**Background**

A consumer appliance brand wants a robot vacuum and mop for flats and family homes, made for it under contract. Its customers have hard floors, some short carpet, pets and low furniture. They want the floor vacuumed and wiped in one run, without watching it. The maker is a contract manufacturer of small appliances. It has its own moulding, electronics and assembly halls, and suppliers for metalwork, machining, casting, rubber, textiles, springs and motors.

**Goals**

- 300,000 a year.
- Suction of 13 kPa; rated power 75 W; 14.4 V battery.
- At least 50 minutes at rated power.
- At least 0.5 L of dust and 0.2 L of water.
- Travels at 0.25 m/s or faster.
- Maps rooms and finds its way in the dark.
- Sweeps corners 40 mm beyond its body.
- The owner empties it, washes the wiping part and clears hair from the main brush without tools.

**Constraints**

- The rigid body turns on the spot between chair legs 400 mm apart and passes under furniture 110 mm high.
- At most 4 kg empty.
- Crosses door sills of 18 mm and vacuums carpet with 4 mm pile. Only hard floors are mopped.
- Stops when it touches something with no more than 5 N, and does not fall down stairs.
- No dripping while it stands or charges.
- Fits the brand's present dock, which it enters nose first: 19 V, 1 A, two contacts 75 mm apart, 12 mm above the floor and 48 mm behind the robot's front edge. The dock sends infrared homing beams.
- Indoors, 5 to 40 °C, with dust, hair and wet floors; 1,300 running hours in five years.
- IEC 60335-1 and 60335-2-2.

The designer's answer:

## What the floor asks

I allow 3.29 kg for the robot, 0.15 kg for dust and 0.23 kg for water: 3.67 kg, or 36 N. Three cases size the drive, the bumper and the battery:

- **Sill.** A wheel of 35 mm radius on an 18 mm edge has a lever of √(35² − 17²) = 30.6 mm. If the two wheels carried everything, they would need 36 N × 30.6 mm = 1.1 N·m.
- **Knock.** At 0.29 m/s the robot carries ½ × 3.67 × 0.29² = 0.15 J.
- **Energy.** 75 W for 50 minutes is 63 Wh.

## Choices that fix the layout

| Question | Taken | Alternative | Why it loses |
|---|---|---|---|
| Outline | Round, 351 mm over the bumper's band, axle on the centre | D shape, 350 mm wide | Corners 175 mm ahead and aside sweep 2 × 247 = 495 mm; the gap is 400 |
| Navigation | Laser turret, 19 mm above the deck | Flush camera | Lower, but blind in the dark |
| Main brush | Floats on a pivot | Fixed in the chassis | Cannot rise as the wheels sink into pile |
| Water feed | Air pump into a closed tank | Open vent and wicks | Keeps feeding the cloth while parked |
| Battery | Eight cells, 4S2P, 5.2 Ah | Four cells | 37 Wh lasts 30 minutes |

The battery lies across the nose, ahead of the roller, and loads the caster. The bin stands right behind the roller, so the dirt's path is short. The fan sits behind the bin. The tank slides in under the tail. Spinning mop pads would need shafts through the tail floor, where the plenum lies, so I take a fixed cloth.

## Getting over a sill

The bumper and rear wall begin 20.2 mm above the floor. The caster roller is only 20 mm across and cannot roll up an 18 mm edge, so the front of its fork is a 35° ramp. The brush guard has a ramp of 31° and the tank one of 30°.

Each wheel hangs on a trailing arm that drops 28 mm. A spring of 16 N pulls 36 mm above the pivot; the tyre is 70 mm behind it, so it is pressed down with about 16 × 36 / 70 = 8 N. That is less than the wheel's share of the weight, so on flat floor the arm rests on its upper stop.

## Drive: 53.8 to 1 inside the arm

The gear case is the arm itself. Three spur stages, 12:44, 12:44 and 12:48, turn 4,300 rpm into 80 rpm, or 0.29 m/s.

- Running, 0.15 N·m × 8.4 rad/s = 1.3 W, from a 4 W motor.
- At the 0.5 N·m peak the last mesh carries 0.5 / 0.0192 = 26 N. On a 0.8 module tooth 5.5 mm wide that is 26 / (5.5 × 0.8 × 0.25) = 24 MPa, which PA6, yielding at some 40 MPa when moist, stands for short peaks.
- The tyre's middle is 7.5 mm inboard of the inner bearing, and the bearings are 15.6 mm apart. With 18 N on the wheel, the inner 685 carries 18 × 23.1 / 15.6 = 27 N, a light load for it even with the mesh's 26 N on top.

## Roller, side brush and air

The roller module turns on pins 46 mm ahead of the roller's axis. It sinks 0.8 mm and rises 46 × sin 5.7° = 4.6 mm, and a silicone bellows joins it to the bin bay. The roller needs 0.06 N·m at 1,200 rpm, or 7.5 W; an 8.6:1 train and a 12 W motor give it. The guard unsnaps, the roller lifts out and its end cap pulls off.

The side brush stands 151 mm from the centre. Its bristles reach 85 mm further, 60 mm past the body at the right front corner.

The fan is a bought brushless blower, since brushes would wear quickly at 44,000 rpm. Foam rings seal the filter on both sides.

## A soft nose and a soft turret

The bumper slides back 4 mm and sways 2.5 mm. Two leaves of 0.4 mm steel return it with 1.5 N at rest, rising 0.5 N/mm. The switches trip after 2.3 mm: 1.5 + 0.5 × 2.3 + 2 × 0.3 = 3.3 N. From the side, the pegs must slide 4.3 mm back for 2.5 mm across, which takes 3.3 × 4.3 / 2.5 = 5.7 N before friction and misses the 5 N; their slots in the chassis need a flatter angle. The leaves absorb only about 0.01 J of a full-speed knock, so the bumper lands on chassis lugs: on the middle one in a straight knock, and on a side one too in a slanting one. Spread evenly over the 4 mm, 0.15 J would take 38 N; the lugs stop most of it in far less, so at full speed the force is higher still and the 5 N is missed. The wheels push until the switches trip, and from there the leaves take only 3.1 N × 1.7 mm = 0.005 J. So the robot must touch things at 0.05 m/s at most, with 0.0046 J, and slower still once the motors' geared rotors are counted; that needs a distance sensor in the nose that covers the robot's full width below the lidar's beam, and costs time.

The turret can jam under a sofa that the bumper passes. Its guard therefore slides back 2.5 mm and works a switch of its own. Its spring takes only 1.7 N × 2.5 mm = 0.004 J, so a full-speed knock misses the 5 N here too. The nose sensor must also see edges up to the turret's top, and the touch be gentler: 1.9 N × 1.5 mm = 0.003 J is left after the trip.

## Materials at 300,000 a year

This volume pays for steel moulds and progressive dies. The bottom cover lies under the battery, and a venting cell could set plain ABS alight, so it is PC-ABS V0 like the chassis, at a higher price and 12 g more.

| Pieces | Material | Process | What it asks of the shape |
|---|---|---|---|
| Chassis, duct cover, bottom cover | PC-ABS V0 | Moulded | 2 mm walls, 0.6° draft, cored towers |
| Shell, lid, bumper, wheel covers, bin, tank | ABS | Moulded | Slides for side openings and the bumper's inside |
| Arm cases, brush gear case, lid hinges | PA6-GF30 | Moulded | Bearing seats open to one side |
| Gears | Acetal against PA6 | Moulded | Thin webs |
| Motor pinions | Brass | Turned, broached, hobbed | D bore |
| Windows, lenses | PC | Moulded, polished | Gates at the rim |
| Tyres, roller blades, guard lip | TPE | Overmoulded | Bonded or keyed |
| Bellows, coupling, flap, cradle | Silicone | Pressed | Undercuts that strip |
| Bumper spring | 301 stainless | Stamped | One strip, two leaves |
| Axles, caster stem | C10C steel | Headed | Rolled knurls |
| Seals, pads, wicks, cloth | Foam, felt, fabric | Die-cut | Flat blanks; cloth hem pressed |

Bought: lidar, fan, motors, side gearmotor, pump, pack, filter, bearings, switches and connectors. Screws are thread-forming, 2.9 and 2.2 mm, except at the motors and the side brush.

## Wires round moving modules

The main board lies over the battery, with keyed sockets round its edge. Harnesses to the tail pass over the wheel covers, near their outer edges. Leads to the wheel arms and the roller motor have slack, and a loop at the keys lets the top be lifted.

## Building and opening it

Wheel, brush, top, bin and tank modules are built aside. The chassis starts upside down for duct cover, charging plates and caster. Turned upright, it takes sensors, wheel modules, fan, boards and lidar; the brush module enters from below. The top and bumper follow. Upside down again, it takes battery, bottom cover, roller, guard, side brush and tank.

With tank, guard and side brush off, eight screws free the bottom cover and the battery.

## Check against the brief

| Target | Result | Verdict |
|---|---|---|
| 400 mm gap, 110 mm height | 351 and 96.2 mm | Met |
| 4 kg | 3.29 kg | Met |
| 13 kPa | Fan's rating; leaks unknown | To be tested at the fan; if the brand means it at the inlet, any leak misses it, and a stronger fan is needed |
| 75 W, 14.4 V | 5.2 A × 14.4 V = 75 W | Met |
| 50 minutes | 74.9 Wh / 75 W = 60 minutes, new pack | Met when new; missed at 80% capacity, with 48 minutes; cold pack to be tested |
| 0.5 L dust | 191 × 68.5 × 49 mm, less ramp, wells and filter: 0.56 L | Met |
| 0.2 L water | 237 cm² × 11.3 mm, less slope and baffles: 0.24 L | Met |
| 0.25 m/s | 0.29 m/s | Met |
| Mapping in the dark | Lidar | To be tested |
| Corners, 40 mm | 60 mm | Met |
| Care without tools | Bin, filter, cloth and roller come out by hand | Met |
| 4 mm pile | Roller rises 4.6 mm; drag and pick-up unknown | To be tested |
| Vacuumed and wiped in one run | Hard floors only; carpet takes a second run with the tank off | Missed where there is carpet |
| 18 mm sill | 20.2 mm clear; 1.0 N·m peak, 1.2 with stronger wheel motors, against up to 1.1 | Missed if the two wheels carry everything; otherwise to be tested |
| 5 N touch | 3.3 N to trip straight ahead, 5.7 N or more sideways, well over 38 N at full speed | Missed sideways, and at full speed by bumper and turret |
| Stairs | Four downward sensors, none at the tail, and wheel-drop switches | To be tested; it may back only over floor just crossed |
| No dripping | Closed tank | To be tested |
| Dock | Plates 75 mm apart, 12.2 mm up, 48.5 mm back; infrared receivers in the nose | Contacts met; homing to be tested |
| 1,300 hours, 5 to 40 °C, dust, hair, wet floors | Brushed motors decide the life, and the pack: up to 1,300 charges at 60 minutes each; usual cells fall to 80% after some 500 | Missed by a pack of usual cells; the rest to be tested |
| IEC 60335 | – | To be tested |

Weak spots I accept, except where I name a change:

- On a sill the caster and cloth must share the weight, and the tyre's lugs must grip the edge. The wheel motors must reach 0.6 N·m each at the wheel, not 0.5, which puts 28 MPa on the last mesh. Their maker has to confirm it for this length, as a longer motor would hit the wall of the roller's room.
- The open lid's stop suits a light hand; I estimate that the front panel yields at 11 to 13 N on the lid's edge. This stays open: the panel must be thicker at the hinges.
- Charging takes at least 5.2 / 0.87 = 6 hours.
- The cloth cannot lift, so the tank comes off before carpet. With the tank in, which the Hall board senses, the controller keeps the robot off carpet marked on its map. That makes two runs where the brand wants one: does it accept this, or pay for a lifting tank and a robot some 5 mm taller, since only 0.5 mm is free above the tank?

Open points, not yet in the model:

- Release waits for the nose sensor and slow approach, the new peg slots and panel, the stronger wheel motors, longer-lived cells or the brand's word on a replacement pack, and the brand's answer on carpet.
- For the nose sensor I have to work out its kind, its windows in the bumper, and a range that lets the robot brake from 0.29 to below 0.05 m/s.

design.py (build123d, millimetres) builds the pieces and their assembly, and ends with product, the parts list, where each made piece names the folder of its shop programs. Its other words: bodies: what moves as one, the first standing still; joins: how the copies of a body hold; joints: a tree, each at 0 in the pose drawn; stops: copies that meet at the end of a range; couples: gears, screws, belts and cables; followers: pushed along until they touch; rolls: how it runs on the floor; springs: their two ends; cables: drawn only; order: each copy with the way it comes from, and how far; show: about six seconds of the product at work; along: threaded on before the wire is fixed; bends: pressed aside as the other moves; limbs: a latch, tab or flap that bends as part of its piece; yearly: how many are made in a year; spec: the ratings, loads, sizes and flows of such a product; drives: what moves each axis; tools: tool points with their payload. Part 1 of 4:

FILE: design.py
"""Robot vacuum and mop with a laser turret. The front is toward -y, the robot's left toward +x."""

import functools
from math import acos, asin, atan2, copysign, cos, degrees, dist, pi, radians, sin, sqrt, tan

from build123d import *


SIDES = (1, -1)  # left, right


def sides(*points):
    """Each point on the left, and its twin on the right."""
    return [(side * x, *rest) for x, *rest in points for side in SIDES]


def polar(radius, angle, centre=(0, 0)):
    return (centre[0] + radius * cos(radians(angle)), centre[1] + radius * sin(radians(angle)))


def heading(a, b):
    return degrees(atan2(b[1] - a[1], b[0] - a[0]))


def meeting(a, from_a, b, from_b):
    """The point at these distances from a and b, to the right of the line from a to b."""
    span = dist(a, b)
    return polar(from_a, heading(a, b) - degrees(acos((from_a**2 + span**2 - from_b**2) / (2 * from_a * span))), a)


# Mouldings and their screws
WALL, DRAFT = 2, 0.6
BIG, SMALL = 2.9, 2.2  # thread-forming screws
PILOT = {BIG: 2.3, SMALL: 1.7}
CLEAR = {BIG: 3.3, SMALL: 2.5}
BOSS = {BIG: 6.2, SMALL: 4.8}
WELL_D, CUP_D = 6.8, 10  # a sunk screw head, and the wall round it

# Outside
HEIGHT, DECK_Z, SKIRT_Z = 96.2, 77.5, 20.2  # the skirt clears a 20 mm step
PANEL_R, PANEL_Z, LIP_Z = 162.5, 75.5, 74.2
SKIRT_R, INSIDE_R = 174.4, 172.1
SHOULDER = [(173.9, 64), (173.1, 71.5), (170.8, DECK_Z)]  # the wall curves in to the rim
RIM_R, GROOVE_Z = 168.5, 73.2
BAND_R, BAND_Z, BAND_END_Y = 175.5, 29, -6
BUMPER_END_Y, REAR_START_Y = -1, 10
SEAM = [(116, -52), (133, -41)]  # the seam steps back between these points
SEAM_GAP = 0.5
TURRET = (0, -52)
OPENING_R, CAP_R, GUARD_R, SLOT_Z = 47.3, 39, 42.5, (79, 88)
GUARD_WINDOWS, POST_WIDTH = (270, 30, 150), 4.4
KEY_AT, KEY_SIZE, KEY_X = (0, -123.5), (45, 15), 11.5
WINDOW_Z, WINDOW_SIZE, WINDOW_BEVEL = 52.5, (53, 16), 2.7
FINGER_WIDTH = 44  # recess behind the lid

# Upper shell and lid
DECK_UNDER, LEDGE_Z = 73.5, 71
TOWERS, TOWER_Z = sides((60, -128.5), (118, -92), (140, 58), (100, 112)), 60
PANEL_SCREWS, PANEL_SEAT_Z = sides((112, -68), (58, -72), (77, -125)), 69
HINGE_X, HINGE_Y, HINGE_Z, LID_OPEN = 79.5, -60, 70.5, 95
HINGE_WIDTH, HINGE_PIN_D, HINGE_PIN_LENGTH, HINGE_FOOT_Y, HINGE_SCREW_X = 14, 4, 23, -41, 7.5
HINGE_SCREWS = sides((HINGE_X - HINGE_SCREW_X, HINGE_FOOT_Y), (HINGE_X + HINGE_SCREW_X, HINGE_FOOT_Y))
HINGE_RIBS, HINGE_RIB_Y = [x for x, in sides(*[(HINGE_X + HINGE_SCREW_X * k / 3,) for k in (-3, -1, 1, 3)])], (-47, -36.5, -20)  # front, knee and tail
MAGNET_D, MAGNET_T, MAGNET_SEAT_D = 8, 3, 8.1
LID_MAGNET, CATCH_SEAT_Z = (0, 144), 72.2  # a pair, 0.3 apart, keeps the lid shut with 8 N
KEY_SEAT_Z, KEY_BOARD_Z, KEY_BOARD_SIZE = 73, 65, (58, 22)
KEY_SCREWS = sides((24, KEY_AT[1]))
VENT_X, VENT_Z, VENT_SIZE = 79, (46, 50, 54, 58, 62), (38, 2.2)
GUARD_PEGS, GUARD_PEG_D, GUARD_Z, GUARD_TRAVEL = sides((42, -90), (33, -6)), 3, GROOVE_Z - 1.7, 2.5  # the turret's guard slides back when it is knocked
TURRET_SWITCH, TURRET_IDLE = (-24, 3), 0.2
GUARD_SPRING_X, GUARD_SPRING_Y, GUARD_SPRING_D, GUARD_SPRING_WIRE = 19, (-4, 7), 4, 0.35  # 1.2 N at rest, 2.2 N at the stop

# Chassis
FLOOR_Z, FLOOR_TOP, NOSE_R, TAIL_R, TUB_Z = 22.5, 25, 161.5, 171.5, 62
ROOF_Z, ROOF_TOP = 52, 54
POCKET_X, POCKET_Y = (-55, 84), (-111, -71)  # battery pocket
CHAMBER_X, CHAMBER_Y = 84, (-69, -42)  # the roofed room ahead of the roller
BAY_X, BAY_Y, BAY_Z = 98.9, (13.2, 92.6), (18.5, 73.2)  # bin bay
RAMP_Y, RAMP_ANGLE = 26, 20  # the bay's front wall leans forward from its foot
INLET_Z, INLET_SIZE, SPIGOT_WALL, BAY_INLET = 35, (70, 12), 1.8, (82, 24)
DUCT_END, CHUTE_X, CHUTE_Y = -13, 11, 7.5  # the duct ends this far ahead of the ramp; a chute in the bay passes the bin's latch
PLENUM_Z, PLENUM = 42.3, [(-58, 91.5), (58, 91.5), (58, 100), (16, 153), (-16, 153), (-58, 100)]
EAR_Z = 33  # seats of the wheel covers, side brush drive and bumper spring
COVER_SCREWS = sides((55, -119), (94, -76), (153, 25), (133, 72))
COVER_Z, COVER_T, COVER_FLAT_R, COVER_RIM, COVER_BACK_Y = 10, 2.4, 128, (163.5, 19.4), 44
COVER_SLOPE, COVER_CHAMFER, COVER_NOSE_Y = 0.217, 4, -153  # at the nose the caster's ramp meets a step first
CHARGE_AT, CHARGE_SIZE, CHARGE_T, CHARGE_Z, CHARGE_TAB = sides((37.5, -127)), 15, 0.4, 12.6, 5
PEDESTAL_SIZE, CHASSIS_GATE = (19.4, 17), (0, 34)
CHARGE_WIRES = sides((CHARGE_AT[0][0] + 5.5, CHARGE_AT[0][1]))  # soldered to the outer tabs
CLIFFS = [(54.5, -142, 21), (-54.5, -142, -21), (153, -28, 90), (-153, -28, -90)]
CLIFF_SCREW_X, CLIFF_BOARD_SIZE, SHROUD_TOP = 10, (26, 9), FLOOR_TOP + 1.2
LENS_D, LENS_CLEAR_D, LENS_RIM, LENS_CURVE, LENS_Z = 4.2, 3.4, 1, 2.6, 6.2  # focal length 4.6; its flat face is LENS_Z from the board
CLIFF_EYE_X, CLIFF_CHIP_X, WALL_EYE_X, WALL_CHIP_X = 2.7, 3.3, 4.6, 5.2  # chips outside their lenses: the beams cross 21 and 35 ahead
BOARD_Z, BOARD_T = 58, 1.6
BOARD_ROOF_SCREWS, BOARD_FLOOR_SCREWS = sides((48, -108)), sides((103, -84), (22, -141))
BOARD_OUTLINE = [(50, -99), (50, -78), (108, -78), (108, -103), (89, -121), (52, -121), (52, -138), (36, -146)]  # left half
BEACON_Y, BEACON_X, BEACON_Z = -153, 20, (42, 68.8)  # infrared board behind the window
BEACON_EYES, BEACON_EYE_X, HOOD_SCREWS, HOOD_DEPTH = WINDOW_Z - sum(BEACON_Z) / 2, 8.6, sides((8, 5.2)), 10.5  # on that board
WALL_SHROUD_DEPTH, WALL_PEG = 11, (0, -4.4)
WALL_SENSOR_AT, WALL_BOARD_SIZE, SIDE_WINDOW_SIZE = (-152, -28, WINDOW_Z), (32, 14), (16, 8)
HALL_AT, HALL_SIZE, HALL_SCREW_X = (78, 102.4, 29), (28, 14), 11
BIN_SENSOR, TANK_SENSOR = (8, -5), (-7, 4.6)  # on the Hall board; each finds 10 mT from its magnet
SPEAKER_AT, SPEAKER_EAR, SPEAKER_SEAT_Z = (-121, 93), 15, 31
PUMP_AT, COUPLING_AT = (-76, 114, 34), (-50, 141)
CRADLE_SIZE, BATTERY_AT, BATTERY_SIZE, BATTERY_PADS = (17, 16), (14.5, -91), (135, 37.4), (-25, 55)
BATTERY_LEAD_X, BATTERY_PLUG_Z, BATTERY_PLUG_SIZE = 70, -6, (15, 6.1, 9)
LIDAR_SCREWS, LIDAR_SEAT_Z, LIDAR_MOTOR = sides((30, -80), (30, -24)), 62, (-47, -52)
FAN_AT, FAN_Z, FAN_R, FAN_TURN, OUTLET_OFFSET = (0, 131), (46, 62), 35.5, 30, 23.5
FAN_SCREWS = [polar(42, angle, FAN_AT) for angle in (40, 220)]

# Bumper
BUMPER_TRAVEL, BUMPER_SWAY, STRIP_TOP, STRIP_SEAT_Z = 4, 2.5, 22.2, 24.1
STRIP_R, STRIP_Z = 167, SKIRT_Z + 0.2
STRIP_SCREWS = [polar(169, 270 + side * angle) for angle in (12, 45, 78) for side in SIDES]
PEGS, PEG_D = sides((33, -152), (153.5, -7)), 4
BUMPER_STOPS = (-32, 0, 32)  # degrees from the front
PANE_PEGS = sides((32, WINDOW_Z))
LEAF_Y, LEAF_T, LEAF_Z, LEAF_SCREWS = -160.7, 0.4, (36.4, 42.8), sides((7, -154))
LEAF_ROOT_X, LEAF_LENGTH, LEAF_ANGLE, LEAF_PRELOAD = 13, 42.5, 3, 4  # degrees as it sits, and further when free: 1.5 N at rest, 3.5 N at the stop
BUMP_SWITCH, BUMP_IDLE = (78, -132, 31), 1.5  # the bumper's way before it meets the plunger
SWITCH_SIZE, SWITCH_PITCH, PLUNGER_X, PLUNGER_OUT, SWITCH_STROKE = (12.8, 6.5, 5.8), 6.5, 4.9, 3.3, 3

# Caster
CASTER_AT, TRAIL, CASTER_R, CASTER_LENGTH = (0, -138), 8, 10, 21
FORK_R, FORK_Z, FORK_NECK_Z, STEM_D, STEM_SEAT_Z = 24.6, (6, 21, 22), 27, 4, 38  # lip, top of the 35 degree ramp, and top face
CASTER_END_R, CASTER_PIN_LENGTH = 7.8, 26
CASTER_THROAT = 1.85  # between the lips that keep the axle in

# Side brush
SIDE_AT, SIDE_TURN, SIDE_ARMS = (-96, -116), -5, (60, 180, 300)
SIDE_ARM_R, SIDE_TIP_R, SIDE_ARM_WIDTH = 50, 85, 5.5
SIDE_MOTOR_AT, SIDE_SCREWS, SIDE_HEX = (-84, -100), [(-107, -101), (-79, -119)], 6

# Gears: (module, teeth, profile shift)
PINION, FIRST_WHEEL = (0.5, 12, 0.3), (0.5, 44, -0.3)
FIRST_PINION, SECOND_WHEEL = (0.7, 12, 0.3), (0.7, 44, -0.3)
SECOND_PINION, AXLE_WHEEL = (0.8, 12, 0.3), (0.8, 48, -0.3)
IDLER, SOCKET_WHEEL = (0.7, 28, -0.3), (0.7, 28, 0.3)
BACKLASH, PIN_D, CASE_DEPTH = 0.06, 2, 14
PIN_SEAT_D, PIN_Z = PIN_D - 0.02, (0.7, 16.7)  # the pins stand between two blind seats
INNER_PLANE, OUTER_PLANE = (2.6, 7.6), (8.6, 13.6)  # the two layers of gears, from the motor's face
MOTOR_D, MOTOR_SHAFT_D, MOTOR_FLAT, MOTOR_PILOT_D, MOTOR_HOLES = 27.7, 2.3, 2, 10, 16  # face of the 360 and 380 can motors


def centres(a, b):
    return a[0] * (a[1] + b[1]) / 2


# Wheel modules. Points of the arm are (y, z) from the axle.
WHEEL_X, WHEEL_R, WHEEL_WIDTH, RIM_OUT_R, LUGS = 115, 35, 18, 30, 20
ARM_X, PIVOT, PIVOT_D, WHEEL_DROP = 126, (-70, -5), 4, 23.5  # degrees: 28 mm at the tyre
WHEEL_MOTOR = (-52, 9)
SECOND_AT = polar(centres(SECOND_PINION, AXLE_WHEEL), 170)
FIRST_AT = meeting(WHEEL_MOTOR, centres(PINION, FIRST_WHEEL), SECOND_AT, centres(FIRST_PINION, SECOND_WHEEL))
ARM_LOBES = [((0, 0), 22.5), (WHEEL_MOTOR, 15.5), (FIRST_AT, 14.2)]
ARM_SCREWS = [(17, 16.5), (17, -16.5), (-38, 20.6), (-27, -14.7)]
HORN_Y, SPRING_X, SPRING_Z, SPRING_Y, SPRING_D, SPRING_WIRE = -62.5, 134, 66, (-57.3, 28), 7, 0.9
PIVOT_PLAY, PIVOT_RIB = 0.1, 1.4
HOUSE_X, HOUSE_Y, HOUSE_ROOF_Z = (102, 147), (-77.5, 39.5), 60
HOUSE_SCREWS = [(132, -82), (112, 44), (136, 44)]
DROP_SWITCH = (123.2, -41.9, HOUSE_ROOF_Z + WALL)  # the horn presses it 2 mm at full drop

# Brush module. Points are (y, z).
ROLLER, ROLLER_R, ROLLER_X, CORE_R, SQUARE = (-16, 19), 19, (-85, 80), 11, 7
SLEEVE_R, BLADES, BLADE_TURN, BLADE_TWIST, TUFTS = 12.5, 3, 20, 40, 14
HOOD_R, HOOD_X, HOOD_Z = 20.5, (-94, 84), 6
HOOD_FLAT_X, HOOD_FLAT_TURN, HOOD_FLAT_LEAN, HOOD_FLAT_WALL = -79, 150, 12, 1.5  # a flat begins here, looks forward and up, and leans in toward the right end
FLOAT_PIVOT, FLOAT_PIN_D, FLOAT_SINK, FLOAT_LIFT = (-62, 21), 5, 1, 5.7  # degrees: 0.8 mm down and 4.6 mm up at the roller
BRUSH_MOTOR = (-22, 55)
IDLER_AT = polar(centres(IDLER, SOCKET_WHEEL), 70, ROLLER)
BRUSH_FIRST_AT = meeting(IDLER_AT, centres(FIRST_PINION, IDLER), BRUSH_MOTOR, centres(PINION, FIRST_WHEEL))
BRUSH_LOBES = [(ROLLER, 13.6), (IDLER_AT, 13), (BRUSH_FIRST_AT, 14.2), (BRUSH_MOTOR, 12.6)]
BRUSH_COVER_SCREWS = [(-29.3, 36), (-1.6, 26), (-14, 66.1)]
BRUSH_CASE_SCREWS = [(ROLLER[0] + side * 24.6, 11.5) for side in SIDES]
GUARD_HOOKS, CATCH_Z, CAP_D = (-55, 52), 16, 25.4
GUARD_RAMP_X, GUARD_RAMP, GUARD_RAMP_ANGLE, GUARD_TAB = 78.5, (26.8, 38.8), 31, (18, 3)  # the ramp begins and ends this far ahead of the roller

# Bin and tank
BIN_X, BIN_Y, BIN_TOP, BIN_WALL, BIN_GAP = 97.6, (15.6, 88.5), 70, 2.2, 1.6
BIN_GATE, BIN_LIFT = (0, 55), 80
DOOR_AXIS, DOOR_Z, DOOR_OPEN = (90.2, 72), (71, 72.8), 253  # the door folds right back, onto the filter's foam seal
DOOR_LUG_X, DOOR_KNUCKLE_X, DOOR_PIN_LENGTH = (85, 92), (76, 84.8), 16
FILTER_Z, FILTER_SIZE, FILTER_FLANGE_T, FILTER_SEAL_T = 40, (116, 30), 1.2, 2
BIN_MAGNET = (HALL_AT[0] + BIN_SENSOR[0], 24.8)  # (x, z) in the rear wall
TANK_MAGNET = (HALL_AT[0] + TANK_SENSOR[0], HALL_AT[1] + TANK_SENSOR[1])
TANK_X, TANK_R, TANK_Z, TANK_WALL, TANK_RAIL_Y = 120, 163, (1.7, 14.5, 16), 1.5, 98.5
TANK_FRONT_Y, TANK_FLANGE_X, LATCH_T, RAIL_FLARE = COVER_BACK_Y, 125.2, 2.8, (4.2, 1.6)
CLOTH_T, MOP_RAMP, MOP_BEND_R, MOP_KNEE_Y = 2, 30, 10, 61.7  # the tank's floor squeezes the cloth by 0.3
HOOK_STRIP_SIZE, HOOK_TAPE_T, HOOK_SEAT = (228, 12), 0.6, 0.4
HOOK_TAPES, HOOK_TAPE_SIZE, WICK_D = sides((62, 122)), (50, 16), 8
TANK_OUTLETS, TANK_FILLER, LATCH_Y = sides((35, 75)), (30, 138), (74, 90, 104)  # a latch's root, barb and tab


# Outlines
def rect(xs, ys, corner=0):
    face = Pos((xs[0] + xs[1]) / 2, (ys[0] + ys[1]) / 2) * Face.make_rect(abs(xs[1] - xs[0]), abs(ys[1] - ys[0]))
    return face.fillet_2d(corner, face.vertices()) if corner else face


def oblong(at, size, corner=0, turn=0):
    return Pos(at[0], at[1]) * Rot(0, 0, turn) * rect(both(size[0] / 2), both(size[1] / 2), corner)


def disc(at, diameter):
    return Pos(at[0], at[1]) * Face(Wire.make_circle(diameter / 2))


def discs(points, diameter):
    return [disc(at, diameter) for at in points]


def poly(points, corner=0):
    face = Face(Wire.make_polygon(points if sum(a[0] * b[1] - a[1] * b[0] for a, b in zip(points, [*points[1:], points[0]])) > 0 else points[::-1]))
    return face.fillet_2d(corner, face.vertices()) if corner else face


def hull(lobes, grow=0):
    """A band drawn tight round circles (centre, radius) that follow each other anticlockwise."""
    lobes = [(at, r + grow) for at, r in lobes]
    pairs = list(zip(lobes, [*lobes[1:], lobes[0]]))
    outward = [heading(a, b) - degrees(acos((ra - rb) / dist(a, b))) for (a, ra), (b, rb) in pairs]
    edges = []
    for k, ((a, ra), (b, rb)) in enumerate(pairs):
        start, sweep = outward[k - 1], (outward[k] - outward[k - 1]) % 360
        edges.append(Edge.make_three_point_arc(*(polar(ra, start + sweep * part, a) for part in (0, 0.5, 1))))
        edges.append(Edge.make_line(polar(ra, outward[k], a), polar(rb, outward[k], b)))
    return Face(Wire(edges))


def slot(at, size, grow=0):
    reach = (size[0] - size[1]) / 2
    return hull([((at[0] + side * reach, at[1]), size[1] / 2) for side in SIDES], grow)


def outline(points):
    """A closed profile; an entry of three points is an arc through them."""
    edges, ends = [], [(p[0], p[-1]) if isinstance(p, list) else (p, p) for p in points]
    for k, p in enumerate(points):
        if isinstance(p, list):
            edges.append(Edge.make_three_point_arc(*p))
        if dist(ends[k][1], ends[(k + 1) % len(points)][0]) > 1e-6:
            edges.append(Edge.make_line(ends[k][1], ends[(k + 1) % len(points)][0]))
    return Face(Wire(edges))


def gear(module, teeth, shift):
    """Involute teeth of 20 degrees, one of them on +x."""
    pressure, pitch = radians(20), module * teeth / 2
    base, tip, root = pitch * cos(pressure), pitch + module * (1 + shift), pitch - module * (1.25 - shift)
    involute = lambda angle: tan(angle) - angle
    half = lambda r: degrees((pi / 2 + 2 * shift * tan(pressure) - BACKLASH / module) / teeth + involute(pressure) - involute(acos(min(1, base / r))))
    foot = max(root, base)
    radii, points = (foot, (foot + tip) / 2, tip), []
    for turn in (360 * k / teeth for k in range(teeth)):
        flanks = [[polar(r, turn - half(r)) for r in radii], [polar(r, turn + half(r)) for r in radii[::-1]]]
        points += [polar(root, turn - half(root)), *flanks, polar(root, turn + half(root))] if root < base else flanks
    return outline(points)


def both(half):
    return (-half, half)


# Solids
def prism(face, z0, z1, draft=DRAFT):
    """The face as drawn at z0, narrowing by the draft toward z1."""
    way = Vector(0, 0, abs(z1 - z0))
    solid = Solid.extrude_taper(face, way, draft) if draft else Solid.extrude(face, way)
    return Pos(0, 0, z0) * (solid if z1 > z0 else solid.mirror(Plane.XY))


def turned(profile, at=(0, 0), start=-90, arc=360):
    """A profile of (radius, z) revolved about an upright axis."""
    return Pos(at[0], at[1]) * Rot(0, 0, start) * Solid.revolve(Plane.XZ * outline(profile), arc, Axis.Z)


def across(face, x0, x1, draft=0):
    """A face in (y, z), extruded along x."""
    return Plane.YZ * prism(face, x0, x1, draft)


def along(face, y0, y1, draft=0):
    """A face in (x, z), extruded along y."""
    return Plane.XZ * prism(face, -y0, -y1, draft)


# Features of the part that is being built
def listed(shapes):
    return shapes if isinstance(shapes, list) else [shapes]


def pad(faces, z0, z1, draft=DRAFT):
    add([prism(face, z0, z1, draft) for face in listed(faces)])


def cut(solids):
    add(solids, mode=Mode.SUBTRACT)


def pocket(faces, z0, z1, draft=DRAFT):
    cut([prism(face, z0, z1, draft) for face in listed(faces)])


def keep(solid):
    add(solid, mode=Mode.INTERSECT)


def bore(at, diameter, mouth, bottom, lead=0.3):
    """A cored hole with a lead-in at its mouth; a deep one has draft, and its size at half its depth."""
    r, way, depth = diameter / 2, 1 if bottom > mouth else -1, abs(bottom - mouth)
    lean = depth / 2 * tan(radians(DRAFT)) if depth > (10 if diameter == PILOT[BIG] else 6.5) else 0
    return turned([(0, mouth), (r + lean + lead, mouth), (r + lean, mouth + way * lead), (r - lean, bottom), (0, bottom)], at)


def bores(points, diameter, mouth, bottom, lead=0.3):
    cut([bore(at, diameter, mouth, bottom, lead) for at in points])


def bosses(points, screw, foot, top, depth=None):
    """Screw bosses with their pilot holes, cored down to the wall unless a depth is given."""
    way = 1 if top > foot else -1
    pad(discs(points, BOSS[screw] + 2 * abs(top - foot) * tan(radians(DRAFT))), foot, top)
    bores(points, PILOT[screw], top, top - way * depth if depth else foot - way * 0.4)


def posts(points, top):
    """Tall screw bosses on the chassis floor, cored from below."""
    bosses(points, BIG, FLOOR_TOP, top, 9.5)
    pocket(discs(points, 3.8), FLOOR_Z, top - 11)


def outboard(side, x, at, turn=0):
    """A place at (y, z) whose own z points away from the robot's middle."""
    return Location(Plane.YZ) * Pos(at[0], at[1], side * x) * Rot(0, 0, turn) * Rot(0 if side > 0 else 180, 0, 0)


def ramp(offset=0):
    """The plane of the bay's leaning wall, at the middle of the inlet; its z points into the bay."""
    centre = (0, RAMP_Y - (INLET_Z - BAY_Z[0]) * tan(radians(RAMP_ANGLE)), INLET_Z)
    return Plane(centre, x_dir=(-1, 0, 0), z_dir=(0, *polar(1, RAMP_ANGLE))).offset(offset)


def ahead_of_ramp(offset):
    return ramp(offset) * prism(oblong((0, 0), (300, 200)), 0, -60, 0)


def ramp_slab(start, end):
    return ramp() * prism(oblong((0, 0), (300, 200)), start, end, 0)


def inlet(grow):
    return slot((0, INLET_Z), INLET_SIZE, grow)


def running_bore(z0, z1, diameter):
    """A hole for a pin, cored from both ends."""
    r, lean = diameter / 2, (z1 - z0) / 2 * tan(radians(DRAFT))
    return turned([(0, z0), (r + lean, z0), (r, (z0 + z1) / 2), (r + lean, z1), (0, z1)])


def swung(point, centre, angle):
    return polar(dist(point, centre), heading(centre, point) + angle, centre)


# The outside
def front_of_seam(gap, undercut=0):
    left = [(x, y + gap) for x, y in (*SEAM, (200, SEAM[1][1]))]
    face = poly([*left, (200, -200), (-200, -200), *[(-x, y) for x, y in left[::-1]]])
    return prism(face.fillet_2d(14, [v for v in face.vertices() if abs(v.X) < 199]), DECK_Z, LEDGE_Z, -undercut)


def top_disc():
    """Front panel and lid, before the seam parts them."""
    edge = [(PANEL_R, DECK_Z - 0.4), (PANEL_R - 0.4, DECK_Z)]
    add(turned([(0, PANEL_Z), (PANEL_R - 1.8, PANEL_Z), (PANEL_R - 1.5, LIP_Z), (PANEL_R, LIP_Z), *edge, (0, DECK_Z)], start=0))
    bores([TURRET], 2 * OPENING_R, DECK_Z, LIP_Z, 1.5)


def make_front_panel():
    with BuildPart() as part:
        top_disc()
        keep(front_of_seam(-SEAM_GAP / 2))
        # Bevelled opening for the keys
        pocket(slot(KEY_AT, KEY_SIZE), DECK_Z, LIP_Z, 0)
        pocket(slot(KEY_AT, KEY_SIZE, 1.2), DECK_Z, DECK_Z - 1.5, 45)
        # Screw bosses, and ribs that keep the hinge pins down and pass the open lid's thrust to the saddles
        bosses(PANEL_SCREWS, SMALL, PANEL_Z, PANEL_SEAT_Z)
        pad([oblong(at, (1.8, HINGE_PIN_D + 0.2)) for at in sides((HINGE_X - HINGE_WIDTH / 2 - 2.2, HINGE_Y), (HINGE_X + HINGE_WIDTH / 2 + 2.2, HINGE_Y))], PANEL_Z, HINGE_Z + HINGE_PIN_D / 2 + 0.2)
    return part.part


def make_lid():
    with BuildPart() as part:
        top_disc()
        cut(front_of_seam(SEAM_GAP / 2, 27))
        # Ribbed bosses for the hinge arms
        front, knee, tail = HINGE_RIB_Y
        side_view = across(poly([(front - 0.2, PANEL_Z), (front, HINGE_Z), (knee, HINGE_Z), (tail, PANEL_Z)]), -100, 100)
        add([side_view & prism(rect((x - 0.65, x + 0.65), (front - 1, tail + 1)), PANEL_Z, HINGE_Z) for x in HINGE_RIBS])
        bosses(HINGE_SCREWS, SMALL, PANEL_Z, HINGE_Z)
        # Seat of the magnet, and ribs that hold the bin down
        pad(disc(LID_MAGNET, MAGNET_D + 2.6), PANEL_Z, PANEL_Z - MAGNET_T)
        bores([LID_MAGNET], MAGNET_SEAT_D, PANEL_Z - MAGNET_T, PANEL_Z)
        pad([rect((x - 0.6, x + 0.6), (22, 82)) for x, in sides((55,), (85,))], PANEL_Z, DOOR_Z[1] + 0.4)
    return part.part


def make_lid_hinge():
    """A gooseneck arm about its own pins."""
    inner, outer, half = 11.3, 14.8, 2
    edge, spoke = SEAM[0][1] - SEAM_GAP / 2 - HINGE_Y, -78
    foot = HINGE_FOOT_Y - HINGE_Y
    with BuildPart() as part:
        corner = lambda r, side: polar(r, spoke + side * degrees(asin(half / r)))
        add(across(outline([polar(half, spoke - 90), [corner(outer, -1), polar(outer, -40), (outer, 0)], [(inner, 0), polar(inner, -30), corner(inner, 1)], polar(half, spoke + 90)]), -HINGE_WIDTH, HINGE_WIDTH))
        # With the lid open, this nose butts squarely on the edge of the front panel
        add(across(poly([swung(at, (0, 0), -LID_OPEN) for at in ((edge, 3.5), (edge, DECK_Z - HINGE_Z), (11, 8), (11, 3.5))]), -HINGE_WIDTH, HINGE_WIDTH))
        add(across(poly([(outer - 1.5, -1), (foot + 3, -1), (foot + 3, -WALL), (outer - 3, -7)]), -1.7, 1.7))  # gusset
        keep(prism(oblong((0, 0), (HINGE_WIDTH, 50)), 2, -16))
        add(Plane.YZ * turned([(0, -HINGE_PIN_LENGTH / 2), (1.7, -HINGE_PIN_LENGTH / 2), (HINGE_PIN_D / 2, 0.3 - HINGE_PIN_LENGTH / 2), (HINGE_PIN_D / 2, HINGE_PIN_LENGTH / 2 - 0.3), (1.7, HINGE_PIN_LENGTH / 2), (0, HINGE_PIN_LENGTH / 2)], start=0))
        pad(rect(both(HINGE_SCREW_X + 3.5), (inner + 1, HINGE_RIB_Y[1] - HINGE_Y), 2), 0, -WALL, 0)
        pocket(discs(sides((HINGE_SCREW_X, foot)), CLEAR[SMALL]), 0, -WALL, 0)
    return part.part


WALL_INSIDE = [(170.3, LEDGE_Z + 0.2), (INSIDE_R - 0.5, SHOULDER[0][1]), (INSIDE_R, SKIRT_Z)]
WALL_OUTSIDE = [(SKIRT_R, SKIRT_Z), SHOULDER, (RIM_R, DECK_Z), (RIM_R - 0.4, GROOVE_Z)]


def make_upper_shell():
    deck = [(154, PANEL_Z), (0, PANEL_Z), (0, DECK_UNDER), (152.4, DECK_UNDER)]
    behind = prism(rect(both(200), (REAR_START_Y, 200)), SKIRT_Z, HEIGHT)
    with BuildPart() as part:
        # Deck, with the ledge on which the bumper slides
        add(turned([*deck, (153.4, LEDGE_Z - WALL), (164, LEDGE_Z - WALL), (164, LEDGE_Z), (155, LEDGE_Z)], start=90))
        cut(behind)
        # Rear half: groove, rim and wall, with a return at each end
        add(turned([*deck, (153.5, LEDGE_Z - 0.6), *WALL_INSIDE, *WALL_OUTSIDE, (155, GROOVE_Z)]) & behind)
        returns = turned([(163, SKIRT_Z), (173, SKIRT_Z), (172, 72), (163.6, 72)]) & behind
        add(returns - prism(rect(both(200), (REAR_START_Y + 1.5, 200)), SKIRT_Z, HEIGHT, 1.2))
        # Finger recess behind the lid
        pad(rect(both(FINGER_WIDTH / 2 + WALL), (155, 170.4), 3), 72, 66.5)
        pocket(rect(both(FINGER_WIDTH / 2), (157, 168.2), 2), DECK_Z, 68.5)
        # Openings for turret and bin, and the exhaust and speaker vents
        pocket([disc(TURRET, 2 * OPENING_R + 1), rect(both(BAY_X), BAY_Y, 4), rect(both(CHUTE_X), (CHUTE_Y, BAY_Y[0] + 3), 1)], PANEL_Z, DECK_UNDER, 0)
        cut([along(oblong(at, VENT_SIZE), 135, 170) for z in VENT_Z for at in sides((VENT_X, z))])
        # Saddles for the lid's hinges
        hinges = sides((HINGE_X, HINGE_Y))
        pad([oblong(at, (HINGE_PIN_LENGTH + 4.4, 8.4), 1) for at in hinges], DECK_UNDER, HINGE_Z - 4)
        cut([across(hull([((HINGE_Y, HINGE_Z), HINGE_PIN_D / 2 + 0.1), ((HINGE_Y, DECK_Z), HINGE_PIN_D / 2 + 0.25)]), x - HINGE_PIN_LENGTH / 2 - 0.3, x + HINGE_PIN_LENGTH / 2 + 0.3) for x, _ in hinges])
        pocket([rect((x - HINGE_WIDTH / 2 - 0.45, x + HINGE_WIDTH / 2 + 0.45), (HINGE_Y - 2.6, HINGE_FOOT_Y)) for x, _ in hinges], PANEL_Z, HINGE_Z - 5)
        pocket([rect((x - HINGE_SCREW_X - 4.5, x + HINGE_SCREW_X + 4.5), (HINGE_Y + 5.5, HINGE_FOOT_Y + 6), 2) for x, _ in hinges], PANEL_Z, DECK_UNDER, 0)
        pocket([rect((x - 1.15, x + 1.15), (HINGE_FOOT_Y, HINGE_RIB_Y[2] + 0.5)) for x in HINGE_RIBS], PANEL_Z, DECK_UNDER, 0)
        # Cup for the lid's magnet and its partner, and a finger that keeps the wall board in its slots
        pad(disc(LID_MAGNET, MAGNET_D + 7), DECK_UNDER, CATCH_SEAT_Z - 1.5)
        pad(disc(LID_MAGNET, MAGNET_D + 3.2), CATCH_SEAT_Z - 1.5, CATCH_SEAT_Z - MAGNET_T - 1.2)
        pocket(disc(LID_MAGNET, MAGNET_D + 3.6), PANEL_Z, CATCH_SEAT_Z)
        bores([LID_MAGNET], MAGNET_SEAT_D, CATCH_SEAT_Z, CATCH_SEAT_Z - MAGNET_T)
        pad(oblong((WALL_SENSOR_AT[0] - 1.2, WALL_SENSOR_AT[1]), (4.4, 1.6)), LEDGE_Z - WALL, WINDOW_Z + WALL_BOARD_SIZE[1] / 2 + 0.2)
        # Seat of the key pad, and bosses for its board
        pad(slot(KEY_AT, KEY_SIZE, 5), DECK_UNDER, KEY_SEAT_Z - WALL)
        pocket(slot(KEY_AT, KEY_SIZE, 3), PANEL_Z, KEY_SEAT_Z)
        pocket(discs(sides((KEY_X, KEY_AT[1])), 9.5), KEY_SEAT_Z, KEY_SEAT_Z - WALL, 0)
        bosses(KEY_SCREWS, SMALL, KEY_SEAT_Z - WALL, KEY_BOARD_Z + BOARD_T, 5.4)
        # Cups for the panel's bosses, and bosses for the chassis towers
        pad(discs(PANEL_SCREWS, 8.8), DECK_UNDER, PANEL_SEAT_Z - WALL)
        pocket(discs(PANEL_SCREWS, 5.5), PANEL_Z, PANEL_SEAT_Z)
        pocket(discs(PANEL_SCREWS, CLEAR[SMALL]), PANEL_SEAT_Z, PANEL_SEAT_Z - WALL, 0)
        bosses(TOWERS, BIG, DECK_UNDER, TOWER_Z)
    return part.part


def window_bevel():
    """The bevel follows the bumper's curve: a swept middle and two half cones."""
    outside, depth = SKIRT_R - 0.4, 2
    reach = degrees((WINDOW_SIZE[0] - WINDOW_SIZE[1]) / 2 / outside)
    wide, narrow = WINDOW_SIZE[1] / 2 + WINDOW_BEVEL + 1.5, WINDOW_SIZE[1] / 2 + WINDOW_BEVEL - 1.5 * (depth + 0.4)
    radii = (outside + 1, outside - depth - 0.4)
    middle = turned([(radii[0], WINDOW_Z - wide), (radii[0], WINDOW_Z + wide), (radii[1], WINDOW_Z + narrow), (radii[1], WINDOW_Z - narrow)], start=270 - reach, arc=2 * reach)
    end = Pos(0, 0, WINDOW_Z) * Rot(0, 0, reach) * (Plane.XZ * turned([(0, radii[0]), (wide, radii[0]), (narrow, radii[1]), (0, radii[1])], arc=180))
    return middle.fuse(end, end.mirror(Plane.YZ))


def side_window(grow):
    return across(slot(WALL_SENSOR_AT[1:], SIDE_WINDOW_SIZE, grow), -180, -160)


def make_bumper():
    ahead = lambda y: prism(rect(both(200), (-200, y)), SKIRT_Z, HEIGHT)
    with BuildPart() as part:
        # Wall, rim, and the flange that slides under the front panel
        add(turned([*WALL_INSIDE, *WALL_OUTSIDE, (160, GROOVE_Z), (160, LEDGE_Z + 0.7)], start=90))
        keep(ahead(BUMPER_END_Y))
        # Raised band round the foot
        band = turned([(173.5, SKIRT_Z), (BAND_R - 0.9, SKIRT_Z), [(BAND_R, SKIRT_Z + 0.7), (BAND_R - 0.15, 24.5), (SKIRT_R + 0.2, BAND_Z - 0.5)], (173.5, BAND_Z + 0.6)], start=90)
        add(band & ahead(BAND_END_Y))
        # Sensor window
        cut(along(slot((0, WINDOW_Z), WINDOW_SIZE), -180, -160))
        cut(window_bevel())
        cut(side_window(0))  # for the wall sensor
        # Pegs for the pane, and the fingers that work the switches
        add([along(disc(at, 2), -170, -166.6) for at in PANE_PEGS])
        x, y, z = BUMP_SWITCH
        fingers = [along(oblong(at, (2 * BUMPER_SWAY + 3, 2)), -156, y - SWITCH_SIZE[1] / 2 - PLUNGER_OUT - BUMP_IDLE, DRAFT) for at in sides((x + PLUNGER_X, z + SWITCH_SIZE[2] / 2))]
        add([finger & prism(disc((0, 0), 2 * INSIDE_R + 1), SKIRT_Z, DECK_Z, 0) for finger in fingers])
        # Bosses for the lower strip
        pad([hull([(at, BOSS[SMALL] / 2), (polar(171.5, heading((0, 0), at)), 1.6)]) for at in STRIP_SCREWS], 31, STRIP_SEAT_Z)
        bores(STRIP_SCREWS, PILOT[SMALL], STRIP_SEAT_Z, 29.8)
    return part.part


def pane(inner, outer, start):
    """A layer that follows the bumper's inside."""
    (r0, z0), (r1, z1) = WALL_INSIDE[1:]
    return turned([(r0 + outer, z0), (r1 + outer, z1), (r1 + inner, z1), (r0 + inner, z0)], start=start, arc=60)


def make_side_window():
    """Its middle stands in the bumper's hole."""
    with BuildPart() as part:
        add([pane(-1.2, 0, 160) & side_window(2.5), pane(0, 1.2, 160) & side_window(-0.1)])
    return part.part


def make_window():
    with BuildPart() as part:
        add(pane(-1.5, 0, 240))
        keep(along(slot((0, WINDOW_Z), (72, 21.5)), -180, -160))
        cut([along(disc(at, 2.2), -180, -160) for at in PANE_PEGS])
    return part.part


def make_bumper_strip():
    """Screwed under the bumper; its pegs run in slots of the chassis."""
    with BuildPart() as part:
        add(turned([(STRIP_R, STRIP_Z), (INSIDE_R - 0.3, STRIP_Z), (INSIDE_R - 0.3, STRIP_TOP), (STRIP_R, STRIP_TOP)], start=180.6, arc=178.8))
        pad([hull([(at, 4), (polar(STRIP_R, heading((0, 0), (at[0], at[1] - 2))), 4.8)]) for at in PEGS], STRIP_TOP, STRIP_Z, 0)
        add([turned([(0, STRIP_TOP), (PEG_D / 2, STRIP_TOP), (PEG_D / 2, 24.7), (PEG_D / 2 - 0.5, 25.2), (0, 25.2)], at) for at in PEGS])
        pad(discs(STRIP_SCREWS, 6.3), STRIP_Z, STRIP_SEAT_Z)
        pocket(discs(STRIP_SCREWS, 4.5), SKIRT_Z, STRIP_SEAT_Z - 1.6)
        pocket(discs(STRIP_SCREWS, CLEAR[SMALL]), SKIRT_Z, STRIP_SEAT_Z, 0)
    return part.part


def guard_inside():
    return turned([(0, LEDGE_Z), (38.8, LEDGE_Z), (38.4, SLOT_Z[1] + 2), (36.8, HEIGHT - WALL), (0, HEIGHT - WALL)], TURRET, start=90)


def make_lidar_guard():
    flange, push_y = GUARD_Z, TURRET_SWITCH[1] - SWITCH_SIZE[1] / 2 - PLUNGER_OUT - TURRET_IDLE
    push_x, seat_y = TURRET_SWITCH[0] + PLUNGER_X, GUARD_SPRING_Y[0]
    with BuildPart() as part:
        crown = [(GUARD_R - 1, SLOT_Z[1]), (GUARD_R - 1.6, 92.2), (CAP_R + 0.5, HEIGHT - 0.6)]
        add(turned([(0, flange), (51.5, flange), (51.5, GROOVE_Z), (GUARD_R + 1, GROOVE_Z), (GUARD_R, GROOVE_Z + 1.2), (GUARD_R - 0.2, SLOT_Z[0]), crown, (CAP_R - 0.3, HEIGHT), (0, HEIGHT)], TURRET, start=90))
        cut(guard_inside())
        # Three windows between thin posts
        apex = (POST_WIDTH / 2 / sin(radians(60)), 0)
        window = prism(poly([apex, polar(100, -60, apex), polar(100, 60, apex)]), SLOT_Z[0], SLOT_Z[1] - 0.1, 0)
        window = window.fillet(2.4, [e for e in window.edges() if 99 < e.length < 101])
        cut([Pos(*TURRET) * Rot(0, 0, angle) * window for angle in GUARD_WINDOWS])
        # Slotted ears that slide on the chassis' pegs, under the deck
        ears = [*[(x, y - GUARD_TRAVEL / 2) for x, y in GUARD_PEGS], (push_x, push_y), (GUARD_SPRING_X, seat_y + 3)]
        pad([hull([(at, 5), (polar(46, heading(TURRET, at), TURRET), 4.5)]) for at in ears], flange, GROOVE_Z, 0)
        pocket([hull([((x, y - way), GUARD_PEG_D / 2 + 0.1) for way in (0.1, GUARD_TRAVEL - 0.1)]) for x, y in GUARD_PEGS], flange, GROOVE_Z, 0)
        pocket(poly([(45, BRUSH_MOTOR[0] - 14), (60, BRUSH_MOTOR[0] - 14), (60, BRUSH_MOTOR[0] + 2), (38.5, BRUSH_MOTOR[0] + 2)]), flange, GROOVE_Z, 0)  # clears the brush motor as it rises
        # Fingers for the switch and the spring, and a rib that keeps the spring in its trough
        for x, y in ((push_x, push_y), (GUARD_SPRING_X, seat_y)):
            pad(rect((x - 2, x + 2), (y - 2.2, y + 0.15)), flange, ROOF_TOP + 0.6)
        pad(rect((GUARD_SPRING_X - 0.8, GUARD_SPRING_X + 0.8), (seat_y - 1, seat_y + 7)), flange, ROOF_TOP + GUARD_SPRING_D + 0.5)
    return part.part


def make_guard_spring():
    """Returns the turret's guard."""
    return make_ring(GUARD_SPRING_D - 2 * GUARD_SPRING_WIRE, GUARD_SPRING_D, GUARD_SPRING_Y[1] - GUARD_SPRING_Y[0])


KEY_PAD_T, KEY_MAT_T, KEY_IDLE = 1.4, 0.5, 0.3


def make_key_strip():
    with BuildPart() as part:
        pad(slot((0, 0), KEY_SIZE, 2.6), KEY_PAD_T, PANEL_Z - KEY_SEAT_Z, 0)  # flange
        pad(slot((0, 0), KEY_SIZE, -0.25), PANEL_Z - KEY_SEAT_Z, DECK_Z - KEY_SEAT_Z - 0.9, 1)
        fillet(part.edges().group_by(Axis.Z)[-1], 0.4)
    return part.part


def make_key_pad():
    """A thin silicone mat; two buttons on it spring the strip, and their plungers hang over the switches."""
    with BuildPart() as part:
        pad(slot((0, 0), KEY_SIZE, 2.7), 0, KEY_MAT_T, 0)
        pad(discs(sides((KEY_X, 0)), 5), KEY_MAT_T, KEY_PAD_T + 0.1, 3)
        pad(discs(sides((KEY_X, 0)), 4), 0, KEY_BOARD_Z + BOARD_T + 4.3 + KEY_IDLE - KEY_SEAT_Z, 3)
    return part.part


def make_caster_fork():
    """A leaning cone about the swivel, with a box for the roller; its front is a ramp that lifts the nose up a step."""
    (low, rim, high), box = FORK_Z, (CASTER_LENGTH + 0.8, 2 * CASTER_R + 1.2)
    ring = lambda z, r, y: Wire.make_circle(r, Plane((0, y, z), x_dir=(0, 1, 0), z_dir=(0, 0, 1)))
    lip, back, half = TRAIL - box[1] / 2 - 0.8, TRAIL + box[1] / 2 + 2.6, CASTER_PIN_LENGTH / 2 + 0.2
    behind_ramp = lambda up: across(poly([(lip, low + up), (lip + 1.2 * (-FORK_R - lip), low + up + 1.2 * (rim - low)), (-FORK_R - 5, 30), (back, 30), (back - 0.4, low + up)]), -30, 30)
    with BuildPart() as part:
        add(Solid.make_loft([ring(low, 14.6, TRAIL), ring(rim, FORK_R - 0.05, 0), ring(high, FORK_R, 0)], ruled=True))
        keep(behind_ramp(-0.05))
        hollow = Solid.make_loft([ring(low + 4.5, 15.2, TRAIL * 0.7), ring(high, FORK_R - 1.6, 0)]) & behind_ramp(2.2)
        walls = [oblong((0, TRAIL), (box[0] + 3.2, box[1] + 3.2), 5.6), rect(both(30), (TRAIL + 8.5, 30)), disc((0, 0), 10.4)]
        cut(hollow.cut(*[prism(face, low, high + 1) for face in walls], prism(oblong((0, TRAIL), (60, 5)), low, CASTER_R + 2.8)))
        pad(disc((0, 0), 10), high - 1, FORK_NECK_Z)
        pocket(oblong((0, TRAIL), box, 4), low - 1, 2 * CASTER_R + 0.5)
        # Seat of the stem, and two blind slots from which the axle and roller are prised to clear hair
        pocket(disc((0, 0), 6.8), low, high)
        bores([(0, 0)], STEM_D - 0.06, high, FORK_NECK_Z)
        seat = lambda angle: polar(PIN_D / 2, angle, (TRAIL, CASTER_R))
        wrap = degrees(acos(CASTER_THROAT / PIN_D))
        cut(across(outline([(TRAIL + 1.4, low - 1), [seat(-wrap), seat(90), seat(180 + wrap)], (TRAIL - 1.4, low - 1)]), -half, half))
    return part.part


def make_caster_roller():
    half = CASTER_LENGTH / 2
    with BuildPart() as part:
        add(turned([(0, -half), [(CASTER_END_R, -half), (CASTER_R, 0), (CASTER_END_R, half)], (0, half)]))
        cut(running_bore(-half, half, PIN_D + 0.12))
        cut([turned([(3, side * half), (6.5, side * half), (6.35, side * 1), (3.15, side * 1)]) for side in SIDES])
    return part.part


def make_caster_stem():
    """Headed, knurled in the fork, grooved for an E-clip; z = 0 is under the head."""
    r, groove = STEM_D / 2, STEM_SEAT_Z + 0.2 - FORK_Z[2]
    with BuildPart() as part:
        add(turned([(0, -1.5), (2.9, -1.5), (3.2, -1.2), (3.2, 0), (r, 0), (r, groove), (1.6, groove), (1.6, groove + 0.65), (r, groove + 0.65), (r, groove + 2), (r - 0.4, groove + 2.4), (0, groove + 2.4)]))
    return part.part


SIDE_KNEE, SIDE_END = (31, 12), (SIDE_ARM_R, 7.6)  # (radius, z) along an arm
SIDE_HUB_Z, SIDE_WEB_Z = (9.5, 20.6), 13.5


def make_side_tuft(strands=7):
    """A bundle of nylon bristles that fans out, as the floor bends it."""
    slope = (SIDE_END[1] - SIDE_KNEE[1]) / (SIDE_END[0] - SIDE_KNEE[0])
    line = lambda r, up: (r, SIDE_END[1] + slope * (r - SIDE_ARM_R) + up)
    root, neck = SIDE_ARM_R - 6, SIDE_ARM_R + 3
    with BuildPart() as part:
        add(along(outline([line(root, -0.7), [line(neck, -0.7), (69, 2.1), (SIDE_TIP_R + 1, -0.2)], [(SIDE_TIP_R + 1, 0.8), (69, 3.3), line(neck, 0.7)], line(root, 0.7)]), -20, 20))
        tip = lambda k: (SIDE_TIP_R, -5 + 10 * k / strands)
        gaps = [point for k in range(1, strands) for point in (tip(k - 0.2), (60, -1.9 + 3.8 * k / strands), tip(k + 0.2))]
        keep(prism(outline([(root, -1.5), [(neck, -1.5), (69, -2.7), tip(0)], *gaps, [tip(strands), (69, 2.7), (neck, 1.5)], (root, 1.5)]), 0, 12, 0))
    return part.part


def make_side_brush():
    (low, high), half = SIDE_HUB_Z, 1.6
    with BuildPart() as part:
        # Three flexible arms, moulded over their tufts
        path = [(10, SIDE_KNEE[1]), SIDE_KNEE, SIDE_END]
        arm = along(poly([*[(r, z - half) for r, z in path], *[(r, z + half) for r, z in path[::-1]]]), -SIDE_ARM_WIDTH / 2, SIDE_ARM_WIDTH / 2) - make_side_tuft()
        add([Rot(0, 0, angle) * arm for angle in SIDE_ARMS])
        # Hub, with a hexagon socket and a sunk screw
        add(turned([(0, low), (10.5, low), (12, low + 1.5), (12.2, high), (10.2, high), (10, low + 2.4), (7.1, low + 2.4), (6.9, high), (0, high)], start=0))
        pocket(poly([polar((SIDE_HEX + 0.15) / sqrt(3), 60 * k) for k in range(6)]), high, SIDE_WEB_Z)
        pocket(disc((0, 0), 6.4), low, SIDE_WEB_Z - 1.5)
        pocket(disc((0, 0), 3.3), low, SIDE_WEB_Z, 0)
    return part.part


# Chassis and what is fixed to it
def placed(at, turn, offset):
    """A point offset along a turned x."""
    return polar(offset, turn, at[:2])


# Each small board lies on a peg and under a screw
CLIFF_SCREWS, CLIFF_PEGS = ([placed(at, at[2], side * copysign(CLIFF_SCREW_X, at[0])) for at in CLIFFS] for side in SIDES)
HALL_SCREW, HALL_PEG = (placed(HALL_AT, 0, side * HALL_SCREW_X) for side in SIDES)
SPEAKER_SCREWS = [placed(SPEAKER_AT, 90, side * SPEAKER_EAR) for side in SIDES]

SHROUD_SIZE, RAIL_X = (12.5, 8), TANK_FLANGE_X + 0.4
OUTLET = Plane((*polar(OUTLET_OFFSET, FAN_TURN - 90, FAN_AT), sum(FAN_Z) / 2), x_dir=(*polar(1, FAN_TURN + 90), 0), z_dir=(*polar(1, FAN_TURN), 0))
OUTLET_SIZE, OUTLET_END, EXHAUST_FLARE = (24, 16), 40, 2.5
CABLE_CLIPS = sides((113, 70))
FLOOR_RIBS = [(100, 170, (57.2, 58.8)), (100, 170, (69.2, 70.8)), (99.2, 100.8, (90, 170)), (58.2, 59.8, (99, 170)), (27.4, 29, (-143, POCKET_Y[0] - 1)), (5.8, 28, (CASTER_AT[1] - 0.8, CASTER_AT[1] + 0.8))]


def switch_seat(at, floor):
    """Two pegs locate a microswitch, and a catch over a window in the floor (underside, top) keeps it down."""
    (x, y, z), foot, out = at, floor[1], copysign(1, at[0])
    shoulder = [(0, foot), (1.8, foot), (1.7, z)] if z > foot else [(0, foot)]
    add([turned([*shoulder, (0.95, z), (0.95, z + 2.7), (0.65, z + 3), (0, z + 3)], (x + side * SWITCH_PITCH / 2, y + 1.5)) for side in SIDES])
    end, top = x - out * (SWITCH_SIZE[0] / 2 + 0.1), z + SWITCH_SIZE[2] + 0.1
    catch = [(-0.15, foot), (-1.55, foot), (-1.1, top + 1.9), (-0.25, top + 1.9), (0.55, top + 0.4), (0.55, top), (0, top)]
    add(along(poly([(end + out * a, b) for a, b in catch]), y - 3, y + 3) & prism(oblong((end, y), (10, 3.6)), foot, HEIGHT))
    pocket(rect((end - out * 0.15, end + out * 1.3), (y - 2.3, y + 2.3)), *floor, 0)


def board_pegs(points, seat):
    """Shouldered pegs that locate a board by a screw hole."""
    r, top = CLEAR[SMALL] / 2 - 0.1, seat + BOARD_T + 0.6
    add([turned([(0, FLOOR_TOP), (2, FLOOR_TOP), (2, seat), (r, seat), (r, top - 0.3), (r - 0.3, top), (0, top)], at) for at in points])


def plenum(grow):
    """The air's way from the filter to the fan, in plan."""
    (x0, y0), (x1, y1), (x2, y2) = PLENUM[1:4]
    left = [(x0 + grow, y0 + grow), (x1 + grow, y1 + 0.35 * grow), (x2 + 0.48 * grow, y2 + grow)]
    return poly([*left, *[(-x, y) for x, y in left[::-1]]])
